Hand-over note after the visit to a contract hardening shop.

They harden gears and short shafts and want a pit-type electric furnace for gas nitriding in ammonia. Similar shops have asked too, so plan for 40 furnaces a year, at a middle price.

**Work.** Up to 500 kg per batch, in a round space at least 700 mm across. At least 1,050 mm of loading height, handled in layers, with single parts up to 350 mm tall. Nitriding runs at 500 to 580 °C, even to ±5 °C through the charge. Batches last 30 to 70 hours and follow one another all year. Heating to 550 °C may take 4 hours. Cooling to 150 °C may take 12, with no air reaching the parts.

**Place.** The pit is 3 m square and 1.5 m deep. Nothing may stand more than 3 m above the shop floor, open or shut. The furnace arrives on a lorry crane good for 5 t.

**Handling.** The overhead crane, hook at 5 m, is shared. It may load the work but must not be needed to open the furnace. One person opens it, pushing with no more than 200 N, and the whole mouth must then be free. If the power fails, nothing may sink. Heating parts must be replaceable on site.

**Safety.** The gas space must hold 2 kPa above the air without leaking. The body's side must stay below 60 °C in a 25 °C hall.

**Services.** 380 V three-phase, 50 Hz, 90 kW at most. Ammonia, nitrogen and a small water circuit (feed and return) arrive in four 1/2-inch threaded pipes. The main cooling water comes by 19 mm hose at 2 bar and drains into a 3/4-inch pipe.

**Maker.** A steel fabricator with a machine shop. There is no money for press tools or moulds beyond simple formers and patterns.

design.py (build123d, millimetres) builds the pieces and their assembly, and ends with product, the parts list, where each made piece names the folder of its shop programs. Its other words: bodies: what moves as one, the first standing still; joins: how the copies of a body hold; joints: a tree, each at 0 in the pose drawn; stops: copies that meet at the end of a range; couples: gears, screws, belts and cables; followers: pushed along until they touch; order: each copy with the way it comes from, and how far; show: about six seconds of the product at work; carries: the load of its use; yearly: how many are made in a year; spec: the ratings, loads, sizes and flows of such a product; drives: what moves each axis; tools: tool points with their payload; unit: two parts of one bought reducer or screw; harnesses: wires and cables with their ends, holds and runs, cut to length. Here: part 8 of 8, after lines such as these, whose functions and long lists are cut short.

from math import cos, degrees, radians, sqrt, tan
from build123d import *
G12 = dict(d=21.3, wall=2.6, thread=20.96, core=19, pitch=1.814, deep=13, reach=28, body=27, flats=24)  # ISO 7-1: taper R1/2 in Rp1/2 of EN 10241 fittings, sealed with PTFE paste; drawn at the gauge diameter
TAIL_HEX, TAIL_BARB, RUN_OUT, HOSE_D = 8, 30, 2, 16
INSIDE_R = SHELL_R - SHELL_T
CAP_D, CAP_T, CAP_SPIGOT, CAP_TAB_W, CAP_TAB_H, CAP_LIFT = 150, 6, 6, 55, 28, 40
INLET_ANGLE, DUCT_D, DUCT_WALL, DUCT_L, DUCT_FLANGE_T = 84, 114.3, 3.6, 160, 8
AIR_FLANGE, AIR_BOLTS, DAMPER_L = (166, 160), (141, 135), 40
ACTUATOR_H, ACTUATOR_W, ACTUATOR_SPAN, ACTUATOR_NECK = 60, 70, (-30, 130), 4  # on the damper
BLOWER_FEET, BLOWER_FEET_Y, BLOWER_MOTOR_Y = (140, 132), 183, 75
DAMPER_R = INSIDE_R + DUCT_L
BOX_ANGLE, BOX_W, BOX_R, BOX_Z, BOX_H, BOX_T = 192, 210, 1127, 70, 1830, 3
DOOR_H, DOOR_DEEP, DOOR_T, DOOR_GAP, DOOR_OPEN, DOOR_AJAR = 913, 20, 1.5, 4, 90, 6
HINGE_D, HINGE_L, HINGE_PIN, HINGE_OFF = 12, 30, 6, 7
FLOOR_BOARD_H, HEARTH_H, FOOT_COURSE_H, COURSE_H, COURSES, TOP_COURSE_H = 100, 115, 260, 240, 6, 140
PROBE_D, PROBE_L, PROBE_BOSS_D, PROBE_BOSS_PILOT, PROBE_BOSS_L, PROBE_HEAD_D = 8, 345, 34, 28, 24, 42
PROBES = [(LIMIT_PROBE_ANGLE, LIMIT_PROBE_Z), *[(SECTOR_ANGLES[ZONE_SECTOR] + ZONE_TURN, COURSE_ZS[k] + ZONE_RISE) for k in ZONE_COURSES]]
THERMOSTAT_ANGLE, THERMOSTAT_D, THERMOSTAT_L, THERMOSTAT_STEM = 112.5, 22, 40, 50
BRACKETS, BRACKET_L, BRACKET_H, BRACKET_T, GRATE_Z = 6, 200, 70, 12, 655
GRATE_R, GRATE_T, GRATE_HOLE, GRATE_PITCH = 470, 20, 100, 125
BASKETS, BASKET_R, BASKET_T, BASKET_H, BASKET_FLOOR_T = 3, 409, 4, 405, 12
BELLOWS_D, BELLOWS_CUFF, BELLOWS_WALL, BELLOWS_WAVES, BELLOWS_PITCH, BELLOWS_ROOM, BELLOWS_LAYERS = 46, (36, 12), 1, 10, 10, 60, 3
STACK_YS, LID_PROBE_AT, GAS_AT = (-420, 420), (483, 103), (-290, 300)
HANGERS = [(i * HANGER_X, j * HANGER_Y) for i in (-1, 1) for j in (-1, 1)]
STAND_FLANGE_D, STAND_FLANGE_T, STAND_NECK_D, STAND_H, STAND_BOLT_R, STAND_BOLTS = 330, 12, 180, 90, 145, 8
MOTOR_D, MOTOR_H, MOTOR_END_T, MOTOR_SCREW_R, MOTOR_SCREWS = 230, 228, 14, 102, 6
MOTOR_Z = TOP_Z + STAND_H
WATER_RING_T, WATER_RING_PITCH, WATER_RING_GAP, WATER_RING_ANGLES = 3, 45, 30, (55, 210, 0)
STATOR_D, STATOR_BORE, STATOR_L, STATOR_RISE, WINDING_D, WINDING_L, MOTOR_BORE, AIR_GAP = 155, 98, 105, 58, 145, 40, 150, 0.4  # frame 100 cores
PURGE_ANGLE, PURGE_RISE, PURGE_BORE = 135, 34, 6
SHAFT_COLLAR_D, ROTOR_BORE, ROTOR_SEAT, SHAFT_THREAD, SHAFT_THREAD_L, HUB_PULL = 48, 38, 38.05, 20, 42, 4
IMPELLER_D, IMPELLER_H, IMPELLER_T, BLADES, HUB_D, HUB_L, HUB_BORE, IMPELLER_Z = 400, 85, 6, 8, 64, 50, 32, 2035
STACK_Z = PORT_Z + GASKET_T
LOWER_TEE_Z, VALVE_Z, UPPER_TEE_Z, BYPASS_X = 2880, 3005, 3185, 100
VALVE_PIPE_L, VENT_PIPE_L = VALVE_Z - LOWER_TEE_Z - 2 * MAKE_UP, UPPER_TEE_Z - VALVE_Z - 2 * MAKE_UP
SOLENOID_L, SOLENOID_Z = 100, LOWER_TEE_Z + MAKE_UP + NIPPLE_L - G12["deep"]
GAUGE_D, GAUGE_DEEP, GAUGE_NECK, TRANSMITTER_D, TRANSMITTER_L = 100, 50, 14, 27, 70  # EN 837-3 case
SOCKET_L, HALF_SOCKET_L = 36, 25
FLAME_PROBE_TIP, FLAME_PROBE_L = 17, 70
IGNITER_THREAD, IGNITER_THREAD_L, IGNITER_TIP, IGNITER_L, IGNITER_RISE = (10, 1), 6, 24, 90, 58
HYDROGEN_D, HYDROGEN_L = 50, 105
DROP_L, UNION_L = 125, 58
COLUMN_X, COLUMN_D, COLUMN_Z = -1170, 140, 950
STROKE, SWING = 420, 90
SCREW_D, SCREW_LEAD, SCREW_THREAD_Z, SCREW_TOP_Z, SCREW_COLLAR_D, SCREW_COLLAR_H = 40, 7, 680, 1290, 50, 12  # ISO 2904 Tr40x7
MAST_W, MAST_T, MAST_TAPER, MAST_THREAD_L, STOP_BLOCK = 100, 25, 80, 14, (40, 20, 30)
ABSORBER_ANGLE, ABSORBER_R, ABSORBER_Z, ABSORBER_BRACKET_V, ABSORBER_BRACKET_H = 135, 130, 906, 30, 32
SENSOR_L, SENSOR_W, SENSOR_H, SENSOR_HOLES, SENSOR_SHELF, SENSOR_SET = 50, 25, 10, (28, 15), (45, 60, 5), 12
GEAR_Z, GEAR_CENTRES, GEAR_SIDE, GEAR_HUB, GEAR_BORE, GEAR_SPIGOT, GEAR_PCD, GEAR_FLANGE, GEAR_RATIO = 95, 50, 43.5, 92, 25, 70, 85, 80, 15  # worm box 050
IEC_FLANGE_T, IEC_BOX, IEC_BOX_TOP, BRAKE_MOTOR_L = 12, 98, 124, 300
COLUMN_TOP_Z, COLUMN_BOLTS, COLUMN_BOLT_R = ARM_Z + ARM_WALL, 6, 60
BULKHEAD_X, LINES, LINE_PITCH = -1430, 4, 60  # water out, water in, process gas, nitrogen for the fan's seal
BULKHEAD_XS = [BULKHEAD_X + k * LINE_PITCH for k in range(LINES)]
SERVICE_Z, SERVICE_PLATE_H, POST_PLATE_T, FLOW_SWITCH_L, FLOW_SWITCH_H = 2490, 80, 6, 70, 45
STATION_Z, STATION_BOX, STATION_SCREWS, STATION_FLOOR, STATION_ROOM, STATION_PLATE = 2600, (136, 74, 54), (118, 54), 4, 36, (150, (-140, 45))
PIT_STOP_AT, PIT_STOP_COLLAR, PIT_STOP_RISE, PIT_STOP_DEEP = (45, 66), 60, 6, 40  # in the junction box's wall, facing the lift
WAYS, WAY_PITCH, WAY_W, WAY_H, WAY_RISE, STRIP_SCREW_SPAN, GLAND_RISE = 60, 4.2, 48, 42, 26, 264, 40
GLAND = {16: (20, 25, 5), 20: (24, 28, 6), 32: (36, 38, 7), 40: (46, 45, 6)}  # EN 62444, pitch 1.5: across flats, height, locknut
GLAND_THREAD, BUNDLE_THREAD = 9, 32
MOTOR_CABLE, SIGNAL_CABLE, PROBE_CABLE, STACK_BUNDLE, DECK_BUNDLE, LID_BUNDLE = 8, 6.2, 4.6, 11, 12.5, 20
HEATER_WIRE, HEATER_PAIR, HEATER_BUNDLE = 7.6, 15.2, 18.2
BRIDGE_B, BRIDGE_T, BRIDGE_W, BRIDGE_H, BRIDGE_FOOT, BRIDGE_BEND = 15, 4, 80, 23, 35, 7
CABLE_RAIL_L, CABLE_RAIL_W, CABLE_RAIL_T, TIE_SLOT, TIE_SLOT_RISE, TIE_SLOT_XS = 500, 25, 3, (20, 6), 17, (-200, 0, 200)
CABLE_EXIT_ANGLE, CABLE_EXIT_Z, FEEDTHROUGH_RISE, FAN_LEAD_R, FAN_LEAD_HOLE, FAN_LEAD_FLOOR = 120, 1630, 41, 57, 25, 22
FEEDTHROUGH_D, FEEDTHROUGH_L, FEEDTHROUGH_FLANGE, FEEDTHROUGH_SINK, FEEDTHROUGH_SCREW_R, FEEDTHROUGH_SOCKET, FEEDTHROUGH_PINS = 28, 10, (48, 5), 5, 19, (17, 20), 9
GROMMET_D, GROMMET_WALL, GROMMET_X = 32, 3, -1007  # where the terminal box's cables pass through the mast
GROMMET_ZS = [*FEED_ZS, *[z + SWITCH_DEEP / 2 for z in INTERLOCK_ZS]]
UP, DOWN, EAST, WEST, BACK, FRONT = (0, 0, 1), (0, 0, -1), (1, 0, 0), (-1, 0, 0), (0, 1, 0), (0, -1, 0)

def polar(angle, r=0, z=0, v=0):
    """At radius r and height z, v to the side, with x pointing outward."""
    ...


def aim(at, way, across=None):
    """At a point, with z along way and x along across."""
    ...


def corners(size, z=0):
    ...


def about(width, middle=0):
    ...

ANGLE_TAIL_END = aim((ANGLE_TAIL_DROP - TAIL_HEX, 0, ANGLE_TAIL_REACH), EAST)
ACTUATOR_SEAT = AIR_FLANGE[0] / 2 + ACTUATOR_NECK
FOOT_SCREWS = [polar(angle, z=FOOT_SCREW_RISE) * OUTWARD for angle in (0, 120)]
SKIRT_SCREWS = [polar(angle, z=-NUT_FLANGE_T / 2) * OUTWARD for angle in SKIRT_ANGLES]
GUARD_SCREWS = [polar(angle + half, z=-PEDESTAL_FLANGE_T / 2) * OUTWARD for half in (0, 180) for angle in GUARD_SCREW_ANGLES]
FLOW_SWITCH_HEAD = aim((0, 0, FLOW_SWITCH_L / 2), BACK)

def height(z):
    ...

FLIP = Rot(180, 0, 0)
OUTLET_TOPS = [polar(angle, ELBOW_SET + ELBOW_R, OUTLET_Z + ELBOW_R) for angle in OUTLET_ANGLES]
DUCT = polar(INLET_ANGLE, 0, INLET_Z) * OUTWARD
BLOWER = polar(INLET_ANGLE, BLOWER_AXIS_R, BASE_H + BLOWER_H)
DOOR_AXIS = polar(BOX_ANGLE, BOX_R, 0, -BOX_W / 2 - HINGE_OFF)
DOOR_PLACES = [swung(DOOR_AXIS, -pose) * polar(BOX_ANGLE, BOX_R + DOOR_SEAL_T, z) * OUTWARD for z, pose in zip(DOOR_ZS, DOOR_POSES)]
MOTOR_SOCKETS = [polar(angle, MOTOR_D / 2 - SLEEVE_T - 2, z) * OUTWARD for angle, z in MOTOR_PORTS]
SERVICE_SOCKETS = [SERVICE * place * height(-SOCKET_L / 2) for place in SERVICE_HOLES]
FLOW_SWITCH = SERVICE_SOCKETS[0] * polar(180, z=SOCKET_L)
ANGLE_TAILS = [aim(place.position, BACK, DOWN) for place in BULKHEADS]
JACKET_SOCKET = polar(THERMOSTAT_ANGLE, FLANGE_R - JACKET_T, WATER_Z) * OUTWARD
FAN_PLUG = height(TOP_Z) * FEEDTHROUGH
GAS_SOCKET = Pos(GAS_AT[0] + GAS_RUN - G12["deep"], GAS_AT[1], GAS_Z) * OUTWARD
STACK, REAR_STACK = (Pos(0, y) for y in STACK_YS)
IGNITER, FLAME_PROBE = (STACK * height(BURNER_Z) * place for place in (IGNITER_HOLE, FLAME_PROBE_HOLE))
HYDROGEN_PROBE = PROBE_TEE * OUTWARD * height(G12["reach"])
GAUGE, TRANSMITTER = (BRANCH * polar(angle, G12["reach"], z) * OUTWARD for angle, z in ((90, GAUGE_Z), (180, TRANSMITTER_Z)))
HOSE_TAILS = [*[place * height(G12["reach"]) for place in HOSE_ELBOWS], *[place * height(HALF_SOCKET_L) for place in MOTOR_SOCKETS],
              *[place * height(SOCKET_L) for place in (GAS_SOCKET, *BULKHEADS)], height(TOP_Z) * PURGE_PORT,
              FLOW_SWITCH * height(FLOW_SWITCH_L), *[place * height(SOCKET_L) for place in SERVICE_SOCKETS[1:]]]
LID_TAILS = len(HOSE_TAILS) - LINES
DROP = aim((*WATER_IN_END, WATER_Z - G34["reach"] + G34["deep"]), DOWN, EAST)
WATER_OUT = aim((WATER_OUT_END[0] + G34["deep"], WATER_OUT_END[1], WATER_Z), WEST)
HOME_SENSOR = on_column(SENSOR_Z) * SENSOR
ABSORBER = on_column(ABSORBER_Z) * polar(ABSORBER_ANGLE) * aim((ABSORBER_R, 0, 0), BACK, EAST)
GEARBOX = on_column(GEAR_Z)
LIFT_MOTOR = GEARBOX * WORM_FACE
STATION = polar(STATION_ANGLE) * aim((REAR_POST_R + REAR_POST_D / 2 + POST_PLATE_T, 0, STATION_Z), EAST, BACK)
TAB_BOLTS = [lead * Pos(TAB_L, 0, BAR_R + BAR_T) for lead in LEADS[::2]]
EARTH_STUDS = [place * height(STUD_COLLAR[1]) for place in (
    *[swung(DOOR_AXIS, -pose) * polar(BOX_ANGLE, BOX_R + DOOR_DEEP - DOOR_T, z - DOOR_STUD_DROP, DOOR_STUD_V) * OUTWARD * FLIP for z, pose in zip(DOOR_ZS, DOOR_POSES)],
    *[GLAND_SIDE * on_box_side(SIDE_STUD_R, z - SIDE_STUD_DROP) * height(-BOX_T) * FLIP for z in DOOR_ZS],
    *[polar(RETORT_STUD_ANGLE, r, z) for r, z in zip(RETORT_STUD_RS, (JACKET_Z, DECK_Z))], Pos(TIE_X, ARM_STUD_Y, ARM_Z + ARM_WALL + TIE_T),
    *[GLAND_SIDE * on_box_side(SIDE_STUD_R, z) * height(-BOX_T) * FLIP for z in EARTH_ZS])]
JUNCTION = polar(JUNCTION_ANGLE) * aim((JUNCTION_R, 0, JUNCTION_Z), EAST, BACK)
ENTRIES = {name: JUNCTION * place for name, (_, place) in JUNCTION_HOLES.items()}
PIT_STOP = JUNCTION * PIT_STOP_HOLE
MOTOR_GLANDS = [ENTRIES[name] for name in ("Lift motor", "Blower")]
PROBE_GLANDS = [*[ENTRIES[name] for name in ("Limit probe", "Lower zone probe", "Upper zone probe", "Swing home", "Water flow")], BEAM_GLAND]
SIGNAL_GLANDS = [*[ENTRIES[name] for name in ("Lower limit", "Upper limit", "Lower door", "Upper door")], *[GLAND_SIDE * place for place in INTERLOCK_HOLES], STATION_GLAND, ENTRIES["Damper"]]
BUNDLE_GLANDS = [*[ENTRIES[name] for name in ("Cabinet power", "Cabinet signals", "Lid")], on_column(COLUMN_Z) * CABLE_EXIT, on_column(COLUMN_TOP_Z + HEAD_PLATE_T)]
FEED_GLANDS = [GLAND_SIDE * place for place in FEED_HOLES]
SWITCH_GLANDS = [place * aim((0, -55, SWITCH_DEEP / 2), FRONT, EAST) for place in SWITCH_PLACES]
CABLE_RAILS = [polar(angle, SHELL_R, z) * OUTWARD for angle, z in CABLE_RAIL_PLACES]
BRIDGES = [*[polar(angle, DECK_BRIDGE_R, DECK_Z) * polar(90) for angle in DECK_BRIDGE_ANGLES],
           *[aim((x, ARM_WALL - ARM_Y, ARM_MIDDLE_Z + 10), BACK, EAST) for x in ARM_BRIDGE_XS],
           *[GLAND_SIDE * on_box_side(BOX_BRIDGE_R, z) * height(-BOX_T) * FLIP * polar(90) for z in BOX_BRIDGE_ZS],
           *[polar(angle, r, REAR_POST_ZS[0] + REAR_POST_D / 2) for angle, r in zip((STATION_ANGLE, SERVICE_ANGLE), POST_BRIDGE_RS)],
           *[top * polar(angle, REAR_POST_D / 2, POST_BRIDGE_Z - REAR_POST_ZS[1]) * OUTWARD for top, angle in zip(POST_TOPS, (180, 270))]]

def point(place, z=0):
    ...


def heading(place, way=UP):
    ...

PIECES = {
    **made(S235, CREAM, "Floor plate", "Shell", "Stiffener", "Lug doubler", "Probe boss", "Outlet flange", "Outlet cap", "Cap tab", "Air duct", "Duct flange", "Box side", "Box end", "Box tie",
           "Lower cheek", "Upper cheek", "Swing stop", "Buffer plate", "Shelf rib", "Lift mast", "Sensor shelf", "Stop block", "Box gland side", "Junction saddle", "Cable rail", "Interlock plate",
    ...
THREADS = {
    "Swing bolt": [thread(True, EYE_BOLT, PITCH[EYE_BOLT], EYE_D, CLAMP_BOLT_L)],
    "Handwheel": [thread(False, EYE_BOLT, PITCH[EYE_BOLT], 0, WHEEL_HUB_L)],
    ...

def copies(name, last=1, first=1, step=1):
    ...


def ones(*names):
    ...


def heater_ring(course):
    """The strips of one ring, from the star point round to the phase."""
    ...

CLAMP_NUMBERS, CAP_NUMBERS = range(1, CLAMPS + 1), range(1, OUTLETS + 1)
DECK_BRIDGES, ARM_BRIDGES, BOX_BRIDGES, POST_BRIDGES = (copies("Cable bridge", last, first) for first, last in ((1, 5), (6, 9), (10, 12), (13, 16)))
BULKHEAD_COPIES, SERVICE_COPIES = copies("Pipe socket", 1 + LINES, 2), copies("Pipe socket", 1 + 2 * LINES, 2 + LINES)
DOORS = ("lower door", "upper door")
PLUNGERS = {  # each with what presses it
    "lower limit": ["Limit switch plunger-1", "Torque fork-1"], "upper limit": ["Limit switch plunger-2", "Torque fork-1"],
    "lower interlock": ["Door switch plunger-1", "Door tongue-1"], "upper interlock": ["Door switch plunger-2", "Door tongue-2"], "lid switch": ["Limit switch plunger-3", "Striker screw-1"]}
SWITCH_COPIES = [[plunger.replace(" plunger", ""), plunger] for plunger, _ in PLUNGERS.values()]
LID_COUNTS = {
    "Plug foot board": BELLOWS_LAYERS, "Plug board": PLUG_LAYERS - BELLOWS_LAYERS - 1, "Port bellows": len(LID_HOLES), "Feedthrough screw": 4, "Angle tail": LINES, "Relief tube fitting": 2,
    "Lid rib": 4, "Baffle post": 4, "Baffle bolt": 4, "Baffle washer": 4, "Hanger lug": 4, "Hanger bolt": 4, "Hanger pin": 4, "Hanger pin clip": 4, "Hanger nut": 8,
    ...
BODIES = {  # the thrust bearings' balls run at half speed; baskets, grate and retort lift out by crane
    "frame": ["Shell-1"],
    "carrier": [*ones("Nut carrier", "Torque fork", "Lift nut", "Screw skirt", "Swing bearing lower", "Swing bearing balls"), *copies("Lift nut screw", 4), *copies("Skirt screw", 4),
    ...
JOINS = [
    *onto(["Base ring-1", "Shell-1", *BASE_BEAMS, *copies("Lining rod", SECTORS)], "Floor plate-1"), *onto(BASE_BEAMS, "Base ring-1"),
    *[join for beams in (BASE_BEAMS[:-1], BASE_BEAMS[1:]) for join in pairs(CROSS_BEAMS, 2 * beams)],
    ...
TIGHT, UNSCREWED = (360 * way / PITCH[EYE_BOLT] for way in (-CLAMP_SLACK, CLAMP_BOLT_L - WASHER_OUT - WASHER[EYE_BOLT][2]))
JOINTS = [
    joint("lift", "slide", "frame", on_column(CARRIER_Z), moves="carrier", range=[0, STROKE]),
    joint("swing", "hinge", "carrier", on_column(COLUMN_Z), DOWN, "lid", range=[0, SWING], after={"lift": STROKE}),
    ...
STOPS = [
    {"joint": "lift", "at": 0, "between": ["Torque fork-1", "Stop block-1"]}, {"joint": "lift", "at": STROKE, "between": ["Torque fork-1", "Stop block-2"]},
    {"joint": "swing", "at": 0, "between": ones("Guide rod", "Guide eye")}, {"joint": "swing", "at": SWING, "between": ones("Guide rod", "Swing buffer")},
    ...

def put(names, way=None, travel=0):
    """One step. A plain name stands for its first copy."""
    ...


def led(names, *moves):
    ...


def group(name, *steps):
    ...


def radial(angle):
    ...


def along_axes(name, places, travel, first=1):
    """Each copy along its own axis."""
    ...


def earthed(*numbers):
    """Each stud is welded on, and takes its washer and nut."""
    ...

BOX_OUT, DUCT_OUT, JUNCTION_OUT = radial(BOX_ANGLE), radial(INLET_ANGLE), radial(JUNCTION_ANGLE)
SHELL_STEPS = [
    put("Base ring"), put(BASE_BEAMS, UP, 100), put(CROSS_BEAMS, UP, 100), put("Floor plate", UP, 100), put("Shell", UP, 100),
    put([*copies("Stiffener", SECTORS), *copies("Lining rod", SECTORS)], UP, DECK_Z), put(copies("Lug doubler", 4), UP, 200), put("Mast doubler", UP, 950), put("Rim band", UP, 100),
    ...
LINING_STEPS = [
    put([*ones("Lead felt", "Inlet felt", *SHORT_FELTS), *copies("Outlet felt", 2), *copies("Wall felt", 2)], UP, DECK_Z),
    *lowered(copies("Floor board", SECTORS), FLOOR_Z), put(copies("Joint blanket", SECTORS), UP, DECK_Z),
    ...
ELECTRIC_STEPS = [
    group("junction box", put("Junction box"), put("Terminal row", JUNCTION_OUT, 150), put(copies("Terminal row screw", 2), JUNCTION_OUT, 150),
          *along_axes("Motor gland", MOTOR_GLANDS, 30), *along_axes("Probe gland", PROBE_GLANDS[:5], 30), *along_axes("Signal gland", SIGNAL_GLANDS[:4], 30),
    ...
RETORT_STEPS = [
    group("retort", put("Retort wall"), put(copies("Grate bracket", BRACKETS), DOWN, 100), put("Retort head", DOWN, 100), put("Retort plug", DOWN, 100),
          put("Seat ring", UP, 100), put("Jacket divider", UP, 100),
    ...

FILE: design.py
LIFT_STEPS = [
    group("nut carrier", put("Nut carrier"), put("Torque fork", EAST, 50), put("Absorber bracket", radial(ABSORBER_ANGLE), 30),
          put("Lift nut", DOWN, 100), put(copies("Lift nut screw", 4), DOWN, 50), put("Grease nipple-3", BACK, 20),
          put("Screw skirt", DOWN, 50), *along_axes("Skirt screw", SKIRT_SCREWS, 20), put(ones("Swing bearing lower", "Swing bearing balls", "Swing bearing upper"), UP, 100)),
    group("column foot", put("Foot arm"), put("Stop block-5", DOWN, 30), put("Foot hub", UP, 50), put("Foot bush", DOWN, 60), put("Guide rod", UP, 30), put("Guide rod pin", BACK, 70)),
    group("lift motor", put(ones("Lift motor", "Lift motor cowl", "Lift motor shaft")), put(copies("Lift motor stud", 4), FRONT, 20)),
    group("lift unit", put("Screw pedestal"), put(ones("Screw bearing lower", "Screw bearing balls", "Screw bearing upper"), UP, 30), put("Lift screw", UP, 200), put("Lift screw key", EAST, 100),
          put(ones("Gearbox housing", "Gearbox hollow shaft", "Gearbox worm"), DOWN, 120), *[put(copies(name, 4), UP, 100) for name in ("Gearbox washer", "Gearbox screw")],
          *[put(name, DOWN, 40) for name in ("End washer", "End lock washer", "End bolt")], put("Thrust cover", UP, 1100), put(copies("Thrust cover screw", 4), UP, 60),
          put("@lift motor", BACK, 80), put(copies("Lift motor nut", 4), FRONT, 11), put("@nut carrier", UP, 1100), put("Screw guard-1", EAST, 150), *along_axes("Guard screw", GUARD_SCREWS[:2], 20)),
    put("@lift unit", WEST, 400), put(copies("Pedestal screw", 4), UP, 60), led("@column foot", (0, 0, STROKE), (0, 130, 0), (-400, 0, 0)),
    *[led(name, (0, 0, 300), (0, 250, 0)) for name in ("Keeper washer", "Keeper clip")], put("Column", UP, 1400),
    put(ones("Absorber body", "Absorber rod"), heading(ABSORBER), 60), put("Absorber nut", heading(ABSORBER), 60),
    *along_axes("Foot washer", FOOT_SCREWS, 50), *along_axes("Foot screw", FOOT_SCREWS, 50),
    *[put(f"@switch {k}", BACK, 60) for k in (1, 2)], put(copies("Switch screw", 4), BACK, 60),
    put("Home sensor", BACK, 80), led(copies("Sensor screw", 2), (0, 0, 21), (0, 100, 0)), put(copies("Sensor nut", 2), DOWN, 20),
    put("Screw guard-2", WEST, 400), *along_axes("Guard screw", GUARD_SCREWS[2:], 20, 3),
]
LID_STEPS = [
    group("fan rotor", put("Fan shaft"), put(ones("Lower bearing inner", "Lower bearing outer"), DOWN, 520), put("Wear sleeve", DOWN, 480), put(ones("Fan rotor", "Fan stator"), UP, 250),
          put(ones("Upper bearing inner", "Upper bearing outer"), UP, 30)),
    group("motor housing", put("Motor housing"), *[put(copy, UP, 200) for copy in copies("Water ring", len(WATER_RING_ANGLES))], put("Motor flange-1", DOWN, 40),
          put("Motor sleeve", UP, 250), put("Motor flange-2", UP, 40), *along_axes("Half socket", MOTOR_SOCKETS, 30), put("Motor O-ring-1", DOWN, 20), put("Motor O-ring-2", UP, 20)),
    group("fan", put("Fan stand"), put("@motor housing", UP, 30),
          *[led(f"{name}-{k + 1}", (0, 0, -28), Vector(radial(k * 360 / MOTOR_SCREWS)) * 100) for k in range(MOTOR_SCREWS) for name in ("Motor washer", "Motor screw")],
          put("@fan rotor", UP, 800), put("Wave washer", UP, 20), put("Motor cap", UP, 40),
          *[put(copies(name, 2 * MOTOR_SCREWS, MOTOR_SCREWS + 1), UP, 40) for name in ("Motor washer", "Motor screw")], put("Shaft seal", DOWN, 470),
          put("Fan feedthrough", WEST, 100), put(copies("Feedthrough screw", 4), WEST, 100)),
    *[group(f"riser {k}", put(f"Riser pipe-{k}"), put(f"Pipe elbow-{k + 4}", UP, 30), put(f"Cross pipe-{k}", BACK, 30), put(f"Pipe elbow-{k}", BACK, 30)) for k in (1, 2)],
    *[group(f"feed {k}", put(f"Feed pipe-{k}"), put(f"Pipe clip-{2 * k - 1}", WEST, 150), put(f"Pipe clip-{2 * k}", EAST, 150), put(f"Pipe elbow-{k + 6}", WEST, 30),
            put(f"Pipe elbow-{k + 8}", EAST, 30), put(run, way, 30), put(f"Pipe elbow-{k + 2}", way, 30), put(f"Water tube fitting-{k}", UP, 30))
      for k, run, way in ((1, "Cross pipe-3", BACK), (2, "Feed pipe-3", FRONT))],
    group("lid", put("Lid dome"), put("Fan seat", UP, 50), put(ones("Plug wall", "Shaft tube"), DOWN, 100), put("Lid divider", DOWN, 100), put("Lid flange", DOWN, 350),
          put(copies("Lid rib", 4), DOWN, 350), put([*copies("Port tube", 3), "Gas pipe-1"], UP, 400),
          *[put(board, DOWN, 350) for board in ("Plug top board", *reversed(copies("Plug board", LID_COUNTS["Plug board"])))], put(copies("Port bellows", 4), DOWN, 150),
          *[put(board, DOWN, 200) for board in reversed(copies("Plug foot board", BELLOWS_LAYERS))], put("Plug floor", DOWN, 50),
          put("Lid striker", UP, 30), put("Striker screw", DOWN, 50), put("Striker nut", UP, 30),
          put(copies("Port flange", 3), UP, 30), put(copies("Baffle post", 4), DOWN, 30), put("Guide ear", EAST, 50), put(copies("Hanger lug", 4), UP, 100),
          put(copies("Hanger bolt", 4), UP, 60), put(copies("Hanger pin", 4), WEST, 70), put(copies("Hanger pin clip", 4), UP, 40),
          *[put(f"@{line} {k}", UP, 300) for line in ("riser", "feed") for k in (1, 2)],
          put("Fan seat O-ring", UP, 30), put("@fan", UP, 750), *[put(copies(name, STAND_BOLTS), UP, 40) for name in ("Fan stand washer", "Fan stand bolt")],
          put("Impeller key", EAST, 30), put("Impeller", DOWN, 120), put("Impeller washer", DOWN, 60), put("Impeller nut", DOWN, 60), put("Impeller locknut", DOWN, 60),
          put("Baffle", DOWN, 50), *[put(copies(name, 4), DOWN, 40) for name in ("Baffle washer", "Baffle bolt")], put("Pipe socket", EAST, 30),
          *along_axes("Hose tail", HOSE_TAILS[:7], 30), led(f"Hose tail-{LID_TAILS}", Vector(radial(PURGE_ANGLE)) * 80, (0, 0, 400))),
    put("@lid", UP, 800), put(copies("Port gasket", 3), UP, 30), put("Probe fitting", UP, 30),
    group("handle", put("Handle flange"), put("Handle", EAST, 50), put("Handle plug", EAST, 30)),
    group("arm", put("Head plate"), put("Head sleeve", DOWN, 50), put("Head floor", DOWN, 50), put("Front beam", FRONT, 100), put(ARM_BRIDGES, BACK, 100),
          put("Arm tie", BACK, 100), *earthed(7), put("Rear beam", BACK, 100),
          put("Head side-1", FRONT, 50), put("Head side-2", BACK, 50), put("Head wrapper-1", EAST, 300), put("Head wrapper-2", WEST, 300), put("Tail plate", WEST, 50),
          put("Nose plate", EAST, 50), put([*copies("Hood tab", 4), "Arm top plate-1"], UP, 50), put(BULKHEAD_COPIES, BACK, 50), led(copies("Hose tail", 7 + LINES, 8), (0, -60, 0), (0, 0, 200)),
          put("@handle", EAST, 50), put(copies("Handle bolt", 4), EAST, 50), led(copies("Handle nut", 4), (-30, 0, 0), (0, 0, -500)),
          led("Probe gland-6", (0, -100, 0), (0, 0, -500)), put(copies("Angle tail", LINES), BACK, 30)),
    put(copies("Hanger nut", 4), UP, 80), put("@arm", UP, 500), put(copies("Column bolt", COLUMN_BOLTS), UP, 150),
    *[led(f"Hanger nut-{k}", (0, 0, 45), (0, -0.7 * y, 0), *([(0, 0, 300)] if x < 0 else [(0, 0, -120), (900, 0, 0)])) for k, (x, y) in enumerate(HANGERS, 5)],
    put("Lid thermocouple", UP, 850), put("Rating plate", FRONT, 20), put(copies("Rating plate screw", 4), FRONT, 20),
]
STACK_STEPS = [
    *[group(f"stack {k}", put(f"Stack pipe-{k}"), put(f"Cooler foot-{k}", DOWN, 80), put(copies("Cooler strip", 2 * k, 2 * k - 1), UP, 400), put(f"Cooler tube-{k}", UP, 400),
            put(f"Cooler cone-{k}", UP, 100), put(f"Port flange-{k + 3}", DOWN, 20), put(f"Cooler feed tube-{k}", EAST, 30), put(f"Link fitting-{k}", way, 30))
      for k, way in ((1, BACK), (2, FRONT))],
    group("stacks", put("@stack 1"), put("Cooler link tube", BACK, 30), put("@stack 2", BACK, 30)), put("@stacks", UP, 400),
    put(copies("Port bolt", 12), UP, 30), put(copies("Port nut", 12), DOWN, 15),
    put(["Pipe tee-1", "Pipe tee-3"], UP, 30), put("Nipple-1", EAST, 30), put("Pipe elbow-11", EAST, 30), put(["Nipple-2", "Nipple-3", "Valve pipe-1"], UP, 30),
    put(ones("Vent valve body", "Vent valve lever"), UP, 30), put("Exhaust valve", UP, 30), put(ones("Vent tube fitting", "Vent pipe"), UP, 30),
    group("vent loop", put("Pipe tee-2"), put("Vent tube fitting-2", EAST, 30), put("Vent tube", EAST, 30)), put("@vent loop", UP, 30),
    *[put(copy, UP, 30) for copy in ("Valve pipe-2", "Pipe tee-6", "Check valve")],
    group("relief line", put("Relief valve"), *[put(copy, FRONT, 30) for copy in ("Relief tube fitting-1", "Relief tube", "Relief tube fitting-2", "Pipe tee-7")]),
    *[put(copy, UP, 30) for copy in ("@relief line", "Flame arrester", "Burner tip")],
    put(["Nipple-4", "Igniter-1"], BACK, 30), put("Pipe elbow-12", BACK, 30),
    *[put(copy, DOWN, 30) for copy in ("Vent pipe-2", "Pipe tee-4", "Nipple-5", "Pipe tee-5", "Nipple-6", "Pipe elbow-13")],
    put(["Nipple-7", "Pressure gauge-1"], BACK, 30), put(ones("Sample cock body", "Sample cock lever"), BACK, 30),
    put("Sample plug", BACK, 30), put(ones("Pressure transmitter", "Hydrogen probe", "Flame probe"), WEST, 30),
]
LAST_STEPS = [
    group("blower", put("Blower stool"), put(ones("Blower scroll", "Blower motor", "Blower wheel"), UP, 50), put(copies("Blower bolt", 4), UP, 35), put(copies("Blower nut", 4), DOWN, 25)),
    put(ones("Damper body", "Damper blade"), DUCT_OUT, 50), put("@blower", DUCT_OUT, 200),
    *[put(copies(name, 4), radial(INLET_ANGLE + 180), 70) for name in ("Duct washer", "Duct bolt")], put(copies("Duct nut", 4), DUCT_OUT, 20),
    *[step for k, door in enumerate(DOORS, 1) for step in (
        group(door, put(f"Box door-{k}"), put(copies("Hinge socket half", 2 * k, 2 * k - 1), radial(BOX_ANGLE - 90), 30), *earthed(k),
              *[put(f"Door {name}-{k}", heading(DOOR_PLACES[k - 1], DOWN), 30) for name in ("tongue", "seal")]),
        {**led(f"@{door}", (0, 0, HINGE_L), Vector(BOX_OUT) * 100), "turn": {"at": point(DOOR_AXIS), "axis": list(DOWN), "angle": DOOR_OPEN / 2}})],
    *[put([f"Latch base-{k}", f"Latch claw-{k}"], radial(BOX_ANGLE + 90), 50) for k in (3, 4)],
    *[step for k in CAP_NUMBERS for step in (group(f"cap {k}", put(f"Outlet cap-{k}"), put(f"Cap tab-{k}", UP, 20)), put(f"@cap {k}", UP, 40))],
    *along_axes("Bundle gland", BUNDLE_GLANDS[3:], 150, 4),
    put("Junction cover", JUNCTION_OUT, 50), put(copies("Junction screw", 8, 5), JUNCTION_OUT, 30),
    put("Arm hood", UP, 80), put(copies("Hood screw", 2), FRONT, 30), put(copies("Hood screw", 4, 3), BACK, 30),
]


# ---- The product: hoses and cables
# Supplies come from the control cabinet and the gas panel, which stand apart:
#   heaters: 2 zones in star, 3 x 380 V, 57 A a phase, through 63 A fuses, a contactor and thyristors, to the phase tabs in the terminal box
#   fan 380 V 5 A, lift 380 V 1.9 A, blower 380 V 1.8 A, each through its own motor breaker and contactor; the lift's brake is fed from its motor's terminals
#   24 V DC, fused at 4 A: exhaust valve 0.4 A, the burner's igniter 2.1 A, the damper's actuator 0.13 A, and these contacts, each of which permits only while closed:
#     raising: its hold-to-run button and the upper limit switch (NC); lowering: its button, the lower limit switch (NC) and the home sensor (NC)
#     fan, heaters and gas: the lid switch (NO, checked against the lower limit switch at each opening), the lid water's flow switch and the retort jacket's thermostat
#     heaters also: both door switches, the limit probe's relay and the damper's "shut"; blower: the damper's "open"
#     the emergency stops on the post and in the pit, to the safety relay, which drops all contactors and the ammonia valve
#   measuring, on screened cable: five type K probes; retort pressure and the spent gas's hydrogen, 4 to 20 mA; the hydrogen sets the flow of ammonia
#   water, 2 bar: retort flange; stack coolers, fan motor, lid flange and flow switch in series
#   ammonia and nitrogen, 0.03 bar: ammonia flows only after the nitrogen purge has held 2 kPa against the shut exhaust, and while the flame probe is hot;
#     the panel's nitrogen valve opens below 0.2 kPa and when without current; the check valve holds 0.8 kPa, and the relief valve opens to the burner at 5 kPa;
#     the plugged sample cock takes a hand burette, to check the hydrogen probe
#   nitrogen for the fan's seal, 0.1 bar
def tail(copy, place):
    return {"on": copy, "by": "fitting", "at": point(place, TAIL_HEX + TAIL_BARB), "out": heading(place)}


def hose_between(name, kind, ends, way):
    return {"name": name, "after": "Rating plate-1", "ends": dict(zip(("from", "to"), ends)), "runs": [["from", *way, "to"]], "cables": [{"kind": kind, "d": HOSE_D, "from": "from", "to": "to"}]}


def hose(name, kind, first, second, *way):
    return hose_between(name, kind, [tail(f"Hose tail-{k}", HOSE_TAILS[k - 1]) for k in (first, second)], way)


def hose_loop(name, k):
    """It hangs between the arm's tail and the service post, with slack for lift and swing."""
    way = 1150, [BULKHEAD_XS[k - 1], 290, 2330], [BULKHEAD_XS[k - 1], 500, 2270]
    return hose_between(name, BLACK_HOSE, [tail(f"Angle tail-{k}", ANGLE_TAILS[k - 1] * ANGLE_TAIL_END), tail(f"Hose tail-{LID_TAILS + k}", HOSE_TAILS[LID_TAILS + k - 1])], way)


def lead_of(copy, place, z=0):
    return {"on": copy, "by": "lead", "at": point(place, z), "out": heading(place)}


def ring_on(copy, place, way):
    return {"on": copy, "by": "ring M8", "at": point(place), "out": list(way), "row": heading(place)}


def terminals(first, count, side):
    """Ways of the terminal row, counted from the column; side 1 is above it, -1 below."""
    x = ((WAYS - count) / 2 + 1 - first) * WAY_PITCH
    return {"on": "Terminal row-1", "by": "ferrule", "at": point(JUNCTION * Pos(x, side * WAY_W / 2, WAY_RISE)), "out": [0, 0, side], "row": heading(JUNCTION, WEST), "pitch": WAY_PITCH,
            "fitted_in_place": True}


def grip(name, k):
    size, places = GLANDS[name]
    return {"by": f"{name}-{k}", "at": point(places[k - 1], 0.7 * GLAND[size][1]), "along": heading(places[k - 1])}


def tied(copy, place, cable, lean=0):
    bar = place * height(BRIDGE_H) * Rot(lean, 0, 0)
    return {"tie": copy, "at": point(bar, (BRIDGE_T + cable) / 2 + 0.5), "along": heading(bar, EAST)}


def on_bridge(k, cable):
    return tied(f"Cable bridge-{k}", BRIDGES[k - 1], cable)


def on_stack(copy, z):
    return {"tie": copy, "at": point(STACK * Pos(0, (G12["d"] + STACK_BUNDLE) / 2 + 0.5, z)), "along": list(UP)}


def on_post(k, cable):
    return {"upright": on_bridge(15 + k, cable), "leg": on_bridge(13 + k, cable)}


def on_rail(k, slot, cable, lean=0):
    """Slots are counted from below."""
    return tied(f"Cable rail-{k}", CABLE_RAILS[k - 1] * Pos(-TIE_SLOT_XS[slot], 0), cable, lean)


def cable(net, kind, start="unit", end="row", amps=0.1):
    name, d, cores = kind
    return {"kind": name, "d": d, "from": start, "to": end,
            "cores": [[core if core == "PE" else f"{net} {core}", str(k), str(k), colour, amps * (core != "PE")] for k, (core, colour) in enumerate(cores.items(), 1)]}


def line(name, kind, unit, row, holds, *way, amps=0.1):
    """One cable from a unit to the junction box."""
    return {"name": name, "after": "Duct nut-1", "ends": {"unit": unit, "row": row}, "holds": holds, "runs": [["unit", *way, "row"]], "cables": [cable(name, kind, amps=amps)]}


def zone_feed(zone, ties, *runs):
    """Three phases and earth, from the cabinet's cable through a gland to one zone's tabs."""
    ends = {f"L{k + 1}": ring_on(f"Tab bolt-{3 * zone + k + 1}", TAB_BOLTS[3 * zone + k], radial(BOX_ANGLE - 90)) for k in range(3)}
    ends["PE"] = on_stud(8 + zone, radial(BOX_ANGLE + 180))
    supply = {"by": "open", "at": point(FEED_GLANDS[zone], 200), "out": heading(FEED_GLANDS[zone], DOWN)}
    fork = {"at": point(FEED_GLANDS[zone], -25), "along": heading(FEED_GLANDS[zone])}
    return {"name": f"Zone {zone + 1} feed", "after": "Duct nut-1", "ends": {**ends, "supply": supply}, "holds": {"gland": grip("Feed gland", zone + 1), "fork": fork, **ties},
            "runs": [["supply", 169, "gland", 57, "fork"], *runs],
            "wires": [[end if end == "PE" else f"Zone {zone + 1} {end}", f"supply.{k}", f"{end}.1", f"16 mm2 {colour} silicone 600 V", 57 * (end != "PE")]
                      for k, (end, colour) in enumerate(zip(ends, POWER[2].values()), 1)]}


def on_stud(k, way):
    return ring_on(f"Earth stud-{k}", EARTH_STUDS[k - 1], way)


def strap(name, size, length, first, second, *way):
    """It bonds a door or the retort to the shell."""
    return {"name": f"{name} strap", "after": "@upper door", "ends": {"from": first, "to": second}, "runs": [["from", length, *way, "to"]],
            "wires": [["PE", "from.1", "to.1", f"{size} mm2 green-yellow silicone", 0]]}


def through_mast(k):
    return [[GROMMET_X, y, GROMMET_ZS[k]] for y in about(2 * MAST_T)]


def near(angle, r, z):
    return point(polar(angle, r, z))


GLANDS = {"Motor gland": (16, MOTOR_GLANDS), "Probe gland": (16, PROBE_GLANDS), "Signal gland": (16, SIGNAL_GLANDS), "Bundle gland": (BUNDLE_THREAD, BUNDLE_GLANDS),
          "Switch gland": (20, SWITCH_GLANDS), "Deck gland": (20, [ENTRIES["Deck"]]), "Feed gland": (40, FEED_GLANDS)}
BLACK_HOSE, WHITE_HOSE = "black EPDM hose 16x10", "white silicone hose 16x10"
POWER = ("4x1.5 flexible cable 600 V", MOTOR_CABLE, {"U": "brown", "V": "black", "W": "grey", "PE": "green-yellow"})
SIGNAL = ("2x0.75 flexible cable", SIGNAL_CABLE, {"24 V": "brown", "return": "blue"})
TYPE_K = ("white 2x0.22 screened flexible type K cable", PROBE_CABLE, {"plus": "green", "minus": "white"})
SENSING = ("2x0.34 flexible cable", PROBE_CABLE, SIGNAL[2])
CURRENT_LOOP = ("2x0.22 screened flexible cable", PROBE_CABLE, SIGNAL[2])
ANALOGUE = ("3x0.22 screened flexible cable", PROBE_CABLE, {"24 V": "brown", "signal": "white", "return": "blue"})
HEAT_PROOF = ("2x0.75 flexible silicone cable", SIGNAL_CABLE, SIGNAL[2])
COMMANDS = ("5x0.5 flexible cable", SIGNAL_CABLE, {"24 V": "brown", "raise": "black", "lower": "grey", "stop in": "white", "stop out": "blue"})
ACTUATING = ("5x0.5 flexible cable", SIGNAL_CABLE, {"24 V": "brown", "return": "blue", "run": "white", "open": "black", "shut": "grey"})
SWITCH_LEADS = [lead_of(body, place, -GLAND_THREAD) for (body, _), place in zip(SWITCH_COPIES, SWITCH_GLANDS)]
PROBE_LEADS = [lead_of(f"Wall thermocouple-{k}", polar(angle, INSIDE_R + PROBE_BOSS_L + 28, z), 32) for k, (angle, z) in enumerate(PROBES, 1)]
HARNESSES = [
    hose("Water return", BLACK_HOSE, 8, 1, 1260, [-1420, 10, 2665], [-1320, -55, 2655], [-1080, -55, 2650], [-700, -76, 2690], [-520, -76, 2660]),
    hose("Water to lid flange", BLACK_HOSE, 2, 6, 425, [-410, -100, 2650], [-290, -10, 2660]),
    hose("Water to fan motor", WHITE_HOSE, 5, 3, 435, [-170, -190, 2515], [-240, -130, 2550], [-330, -120, 2590]),
    hose("Water to coolers", BLACK_HOSE, 4, 9, 1235, [-430, 30, 2650], [-650, 10, 2680], [-1000, 38, 2670], [-1300, 42, 2670]),
    hose("Process gas", BLACK_HOSE, 10, 7, 1755, [-1250, 68, 2670], [-1000, 66, 2670], [-700, 70, 2670], [-540, 90, 2630], [-430, 200, 2505], [-250, 260, 2520], [-30, 280, 2610], [50, 295, 2540]),
    hose("Seal nitrogen", BLACK_HOSE, 11, 12, 1350, [-1180, 92, 2680], [-900, 100, 2690], [-480, 105, 2690], [-270, 115, 2590], [-180, 135, 2470]),
    *[hose_loop(f"{name} loop", k) for k, name in enumerate(("Water out", "Water in", "Process gas", "Seal nitrogen"), 1)],
    zone_feed(0, {"tie": on_bridge(10, HEATER_WIRE)}, ["fork", 155, "L1"], ["fork", 130, "L2"], ["fork", 270, "tie", 145, "L3"], ["fork", 130, "PE"]),
    zone_feed(1, {"low": on_bridge(11, HEATER_WIRE), "high": on_bridge(12, HEATER_PAIR)},
              ["fork", 305, near(190, 1045, 1620), "high", 248, "low", 145, "L1"], ["high", 145, "L2"], ["fork", 155, "L3"], ["fork", 130, "PE"]),
    *[strap(door.capitalize(), 6, 220, on_stud(k, DOWN), on_stud(k + 2, UP)) for k, door in enumerate(DOORS, 1)],
    strap("Retort", 16, 255, on_stud(5, EAST), on_stud(6, EAST), near(83, 795, 2215)),
    line("Lift motor", POWER, lead_of("Lift motor-1", LIFT_MOTOR * aim((IEC_BOX / 2 + 3, 97, -102), EAST)), terminals(40, 4, -1),
         {"low": on_rail(1, 0, MOTOR_CABLE), "high": on_rail(1, 2, MOTOR_CABLE), "gland": grip("Motor gland", 1)}, 805, "low", 415, "high", 330, "gland", 145, amps=1.9),
    line("Blower", POWER, lead_of("Blower motor-1", BLOWER * aim((-IEC_BOX / 2, BLOWER_MOTOR_Y + 102, 100), WEST)), terminals(44, 4, -1),
         {"low": on_rail(4, 0, MOTOR_CABLE), "high": on_rail(4, 2, MOTOR_CABLE), "far": on_rail(3, 2, MOTOR_CABLE, -50), "gland": grip("Motor gland", 2)},
         580, "low", 415, "high", 520, "far", 415, "gland", 145, amps=1.8),
    line("Lower limit", SIGNAL, SWITCH_LEADS[0], terminals(27, 2, -1),
         {"switch": grip("Switch gland", 1), "low": on_rail(2, 0, SIGNAL_CABLE, -50), "high": on_rail(2, 2, SIGNAL_CABLE, -50), "gland": grip("Signal gland", 1)},
         29, "switch", 495, near(167, 985, 630), "low", 415, "high", 335, "gland", 150),
    line("Upper limit", SIGNAL, SWITCH_LEADS[1], terminals(16, 2, -1), {"switch": grip("Switch gland", 2), "gland": grip("Signal gland", 2)},
         29, "switch", 480, near(174, 1000, 1385), near(165, 1010, 1390), "gland", 145),
    line("Swing home", SENSING, lead_of("Home sensor-1", HOME_SENSOR * aim((SENSOR_L, 0, SENSOR_H / 2), EAST)), terminals(3, 2, -1), {"gland": grip("Probe gland", 4)},
         410, near(172, 1020, 1365), near(169, 1060, 1490), "gland", 105),
    line("Lower door", SIGNAL, SWITCH_LEADS[2], terminals(29, 2, -1),
         {"switch": grip("Switch gland", 3), "side": grip("Signal gland", 5), "low": on_rail(2, 0, SIGNAL_CABLE, 50), "high": on_rail(2, 2, SIGNAL_CABLE, 50), "gland": grip("Signal gland", 3)},
         29, "switch", 230, "side", 620, *through_mast(2), near(166, 1000, 610), "low", 415, "high", 340, "gland", 145),
    line("Upper door", SIGNAL, SWITCH_LEADS[3], terminals(1, 2, 1), {"switch": grip("Switch gland", 4), "side": grip("Signal gland", 6), "gland": grip("Signal gland", 4)},
         29, "switch", 230, "side", 475, *through_mast(3), "gland", 105),
    line("Limit probe", TYPE_K, PROBE_LEADS[0], terminals(55, 2, 1),
         {"front": on_bridge(1, PROBE_CABLE), "near": on_bridge(2, PROBE_CABLE), "far": on_bridge(3, PROBE_CABLE), "gland": grip("Probe gland", 1)},
         470, near(219, 975, 2190), near(217, 915, 2215), "front", 400, "near", 360, "far", 605, near(150, 965, 2215), "gland", 168),
    line("Lower zone probe", TYPE_K, PROBE_LEADS[1], terminals(57, 2, 1), {"tie": on_rail(3, 2, PROBE_CABLE, 50), "gland": grip("Probe gland", 2)}, 460, "tie", 880, near(140, 1010, 1880), "gland", 150),
    line("Upper zone probe", TYPE_K, PROBE_LEADS[2], terminals(59, 2, 1), {"gland": grip("Probe gland", 3)}, 565, near(140, 1035, 1840), "gland", 145),

    line("Damper", ACTUATING, lead_of("Damper body-1", DUCT * aim((-ACTUATOR_SEAT - ACTUATOR_H / 2, ACTUATOR_SPAN[1], DAMPER_R + DAMPER_L / 2), BACK)), terminals(48, 5, -1),
         {"low": on_rail(4, 0, SIGNAL_CABLE, -80), "far": on_rail(3, 0, SIGNAL_CABLE), "high": on_rail(3, 1, SIGNAL_CABLE), "gland": grip("Signal gland", 8)},
         470, "low", 510, "far", 210, "high", 580, near(135, 1040, 1300), "gland", 130, amps=0.13),
    line("Water flow", SENSING, lead_of("Flow switch-1", FLOW_SWITCH * FLOW_SWITCH_HEAD, FLOW_SWITCH_H), terminals(53, 2, -1),
         {**on_post(1, PROBE_CABLE), "gland": grip("Probe gland", 5)}, 350, "upright", 520, "leg", 630, near(141, 1010, 2020), near(139, 1070, 1650), "gland", 95),
    line("Pit stop", SENSING, {**lead_of("Pit stop body-1", PIT_STOP * FLIP, PIT_STOP_DEEP), "by": "spring", "row": list(UP), "pitch": 8}, terminals(5, 2, 1), {}, 102),
    # The cables of the buttons, the jacket's thermostat and the lid switch run together along the deck.
    {"name": "Deck", "after": "Duct nut-1",
     "ends": {"buttons": {**lead_of("Button box-1", STATION * height(STATION_ROOM) * FLIP), "by": "spring", "row": heading(STATION, EAST), "pitch": 3.5, "fitted_in_place": True},
              "jacket": {**lead_of("Jacket thermostat-1", JACKET_SOCKET, HALF_SOCKET_L + THERMOSTAT_L), "by": "M12 4", "exit": radial(THERMOSTAT_ANGLE - 90), "fitted_in_place": True},
              "lid": SWITCH_LEADS[4], "buttons row": terminals(31, 5, 1), "lid row": terminals(36, 2, 1), "jacket row": terminals(38, 2, 1)},
     "holds": {"station": grip("Signal gland", 7), **on_post(0, SIGNAL_CABLE), "far": on_bridge(5, DECK_BUNDLE), "near": on_bridge(4, DECK_BUNDLE),
               "switch": grip("Switch gland", 5), "gland": grip("Deck gland", 1)},
     "runs": [["buttons", 58, "station", 410, "upright", 315, "leg", 450, near(103, 985, 2180), near(105, 935, 2235), "far"], ["jacket", 230, near(107, 835, 2238), "far"], ["far", 360, "near"],
              ["lid", 29, "switch", 215, near(130, 835, 2220), "near"], ["near", 685, near(144, 950, 2240), near(149, 1040, 2100), "gland"],
              *[["gland", 150, f"{end} row"] for end in ("buttons", "lid", "jacket")]],
     "cables": [cable("Buttons", COMMANDS, "buttons", "buttons row"), cable("Lid switch", SIGNAL, "lid", "lid row"), cable("Jacket", SENSING, "jacket", "jacket row")]},
    {"name": "Fan tails", "after": "Shaft seal-1",
     "ends": {"winding": lead_of("Fan stator-1", aim((-FAN_LEAD_R, 0, MOTOR_Z + STATOR_RISE - WINDING_L), DOWN)),
              "pins": {"on": "Fan feedthrough-1", "by": "solder", "at": point(FAN_PLUG, -FEEDTHROUGH_L), "out": list(EAST),
                       "pins": {str(k): point(FAN_PLUG * place) for k, place in enumerate(corners((FEEDTHROUGH_PINS, FEEDTHROUGH_PINS), -FEEDTHROUGH_L), 1)}}},
     "runs": [["winding", 140, "pins"]],
     "wires": [[net, f"winding.{pin}", f"pins.{pin}", f"0.75 mm2 {colour} PTFE 600 V", amps] for net, pin, _, colour, amps in cable("Fan", POWER, amps=5)["cores"]]},
    # The lid's seven cables and its bonding wire run along the arm and down the column, and leave it between the guide seats.
    {"name": "Lid", "after": "Bundle gland-5",
     "ends": {"fan": {**lead_of("Fan feedthrough-1", FAN_PLUG, FEEDTHROUGH_SOCKET[1]), "by": "M17 4", "fitted_in_place": True},
              "valve": lead_of("Exhaust valve-1", STACK * aim((BYPASS_X + 26, -38, SOLENOID_Z + 20), DOWN)),
              "probe": lead_of("Lid thermocouple-1", Pos(*LID_PROBE_AT, STACK_Z), 52), "earth": on_stud(7, WEST),
              "pressure": {**lead_of("Pressure transmitter-1", TRANSMITTER, TRANSMITTER_L), "by": "M12 4", "fitted_in_place": True},
              "hydrogen": {**lead_of("Hydrogen probe-1", HYDROGEN_PROBE, HYDROGEN_L), "by": "M12 4", "fitted_in_place": True, "keyed": "blue marker ring"},
              "igniter": lead_of("Igniter-1", IGNITER, IGNITER_L), "flame": lead_of("Flame probe-1", FLAME_PROBE, FLAME_PROBE_L),
              "probe row": terminals(7, 2, 1), "flame row": terminals(9, 2, 1), "pressure row": terminals(11, 2, 1), "hydrogen row": terminals(13, 3, 1),
              "valve row": terminals(18, 2, 1), "igniter row": terminals(20, 2, 1), "earth row": terminals(22, 1, 1), "fan row": terminals(23, 4, 1)},
     "holds": {"nose": on_bridge(6, PROBE_CABLE), "motor": on_bridge(7, LID_BUNDLE), "middle": on_bridge(8, LID_BUNDLE), "head": on_bridge(9, LID_BUNDLE),
               "burner": on_stack("Valve pipe-2", UPPER_TEE_Z + 60), "vent": on_stack("Vent pipe-1", VALVE_Z + 80), "stack": on_stack("Valve pipe-1", LOWER_TEE_Z + 60),
               "web": grip("Probe gland", 6), "top": grip("Bundle gland", 5), "exit": grip("Bundle gland", 4), "gland": grip("Bundle gland", 3)},
     "runs": [["probe", 565, [440, 20, 2660], "nose", 455, "motor"], ["fan", 445, [-215, -40, 2470], [-135, -95, 2600], "motor"],
              ["valve", 710, [120, -400, 2850], [0, -200, 2765], [-90, -125, 2715], "motor"], ["earth", 320, "head"],
              ["pressure", 390, "web", 600, [-300, 0, 2715], [-470, -140, 2705], "middle"],
              ["hydrogen", 375, [-200, -370, 3360], [-60, -385, 3340], "burner"], ["flame", 405, [-130, -390, 3490], [-30, -385, 3380], "burner"],
              ["igniter", 405, [-45, -275, 3500], [-25, -365, 3370], "burner", 165, "vent", 150, "stack", 550, [-30, -300, 2820], [-100, -170, 2760], [-140, -125, 2715], "motor"],
              {"via": ["motor", 375, "middle", 375, "head"], "cover": "ties"},
              {"via": ["head", 355, [-1120, -60, 2740], "top", 1130, [COLUMN_X, 0, 2400], [COLUMN_X, 0, 2000], [COLUMN_X + 8, -14, 1720], "exit"], "cover": "braid"},
              {"via": ["exit", 860, [-1215, 250, 1720], [-1070, 380, 1950], "gland"], "cover": "braid"},
              *[["gland", length, f"{end} row"] for end, length in
                {"probe": 170, "flame": 165, "pressure": 165, "hydrogen": 160, "valve": 155, "igniter": 155, "earth": 155, "fan": 155}.items()]],
     "cables": [cable("Fan", POWER, "fan", "fan row", 5), cable("Exhaust valve", SIGNAL, "valve", "valve row", 0.4), cable("Lid probe", TYPE_K, "probe", "probe row"),
                cable("Flame probe", TYPE_K, "flame", "flame row"), cable("Retort pressure", CURRENT_LOOP, "pressure", "pressure row", 0.02),
                cable("Hydrogen", ANALOGUE, "hydrogen", "hydrogen row", 0.13), cable("Igniter", HEAT_PROOF, "igniter", "igniter row", 2.1)],
     "wires": [["PE", "earth.1", "earth row.1", "2.5 mm2 green-yellow flex", 0]]},
]

product = {
    "name": "Pit-type gas nitriding furnace",
    "yearly": 40,
    "pieces": {name: {**piece, "threads": THREADS[name]} if name in THREADS else piece for name, piece in PIECES.items()},
    "bodies": BODIES,
    "joins": JOINS,
    "joints": JOINTS,
    "stops": STOPS,
    "couples": [{"follows": "lift screw", "drive": "lift", "ratio": -360 / SCREW_LEAD, "between": ones("Lift screw", "Lift nut")},
                {"follows": "lift rotor", "drive": "lift screw", "ratio": GEAR_RATIO, "between": ones("Gearbox worm", "Gearbox hollow shaft"), "unit": True}],
    "followers": [{"joint": name, "between": pair, "toward": -1} for name, pair in (PLUNGERS | {"absorber": ["Absorber rod-1", "Stop block-5"]}).items()],
    # Lift: the motor gives 5.1 N m x 15 x 0.82 = 63 N m; the gearbox's clutch slips at 65 (it breaks away at 72) when a clamp is left shut or the lid lands on something.
    # The Tr40x7 screw, of 34 % efficiency, locks itself. It needs 8.2 kN for weight and 2.5 kN for the bushes' friction.
    # The brake stops it 0.8 mm after a limit switch has tripped, 1.2 mm short of the stop blocks.
    "drives": [{"joint": "lift", "by": ones("Lift motor", "Lift motor shaft"), "rated": 19000, "peak": 22000, "speed": 10.9, "brake": True},
               {"joint": "fan", "by": ones("Fan stator", "Fan rotor"), "rated": 14.7, "peak": 32, "speed": 1430 * 6, "brake": False},
               {"joint": "blower", "by": ones("Blower motor", "Blower wheel"), "rated": 2.5, "peak": 5.5, "speed": 2850 * 6, "brake": False},
               {"joint": "damper", "by": ones("Damper body", "Damper blade"), "rated": 2.5, "peak": 2.5, "speed": 1.2, "brake": False}],
    "harnesses": HARNESSES,
    "tools": [{"on": "Grate-1", "at": [0, 0, GRATE_Z + GRATE_T], "payload_kg": 600}],
    "carries": [{"on": copies("Basket floor", BASKETS), "newtons": 5900}],
    "order": [*SHELL_STEPS, *LINING_STEPS, *ELECTRIC_STEPS, *RETORT_STEPS, *LIFT_STEPS, *LID_STEPS, *STACK_STEPS, *LAST_STEPS],
    "show": [{"move": {"lift": STROKE}, "seconds": 1.1}, {"move": {"swing": SWING}, "seconds": 1.2}, {"move": {"swing": 0}, "seconds": 1}, {"move": {"lift": 0}, "seconds": 0.9},
             {"move": {f"bolt {k}": 90 for k in CLAMP_NUMBERS}, "seconds": 0.5}, {"move": {f"wheel {k}": TIGHT for k in CLAMP_NUMBERS}, "seconds": 0.6},
             {"move": {"vent valve": 90, "damper": 90, **{f"cap {k}": CAP_LIFT for k in CAP_NUMBERS}}, "seconds": 0.5},
             {"move": {"fan": -1440, "blower": 2880}, "seconds": 0.8, "steady": True}],
    "spec": {
        "size": [2600, 2600, 3570], "grams": 4000000, "volts": 380, "watts": 78700,
        "hot": {"Retort wall-1": 650, "Burner tip-1": 600, **{strip: 860 for course in range(COURSES) for strip in heater_ring(course)}},
        "mates": [*[[copy, "G1/2 port", point(place), heading(place, DOWN)] for copy, place in zip(SERVICE_COPIES, SERVICE_SOCKETS)],
                  ["Gearbox housing-1", "worm box 050", point(GEARBOX, GEAR_SIDE), list(UP)],
                  ["Water union-1", "G3/4 port", point(WATER_OUT, UNION_L), heading(WATER_OUT)], ["Gearbox housing-1", "IEC 80 B14 input", point(LIFT_MOTOR), heading(LIFT_MOTOR, DOWN)],
                  ["Lift screw-1", "keyed shaft 25"], ["Fan shaft-1", "keyed shaft 32", [0, 0, IMPELLER_Z + HUB_PULL - HUB_L], list(DOWN)], ["Impeller-1", "keyed hub 32"],
                  ["Fan stand-1", "housing seat 6208"], ["Motor cap-1", "housing seat 6206"]],
        "work": [{"drive": "lift", "by": "motor", "out": "lift", "travel": STROKE, "newtons": 10700, "rated": 19000}],
        "loads": [{"in": "Retort wall-1", "bar": 0.05}, {"in": "Jacket wall-1", "bar": 2}, {"on": "Handle-1", "newtons": 200, "way": list(FRONT)}],
        "flows": [{"of": "water", "bar": 2, "in": point(DROP, DROP_L), "out": point(WATER_OUT, UNION_L / 2), "bore": 15},
                  {"of": "ammonia", "bar": 0.03, "in": point(GAS_SOCKET, SOCKET_L), "out": point(STACK, UPPER_TEE_Z + VENT_PIPE_L), "bore": 6},
                  {"of": "air", "bar": 0.008, "in": point(DUCT, DAMPER_R + DAMPER_L), "out": point(OUTLET_TOPS[0]), "open": {"damper": 90}, "bore": 60}]},
}
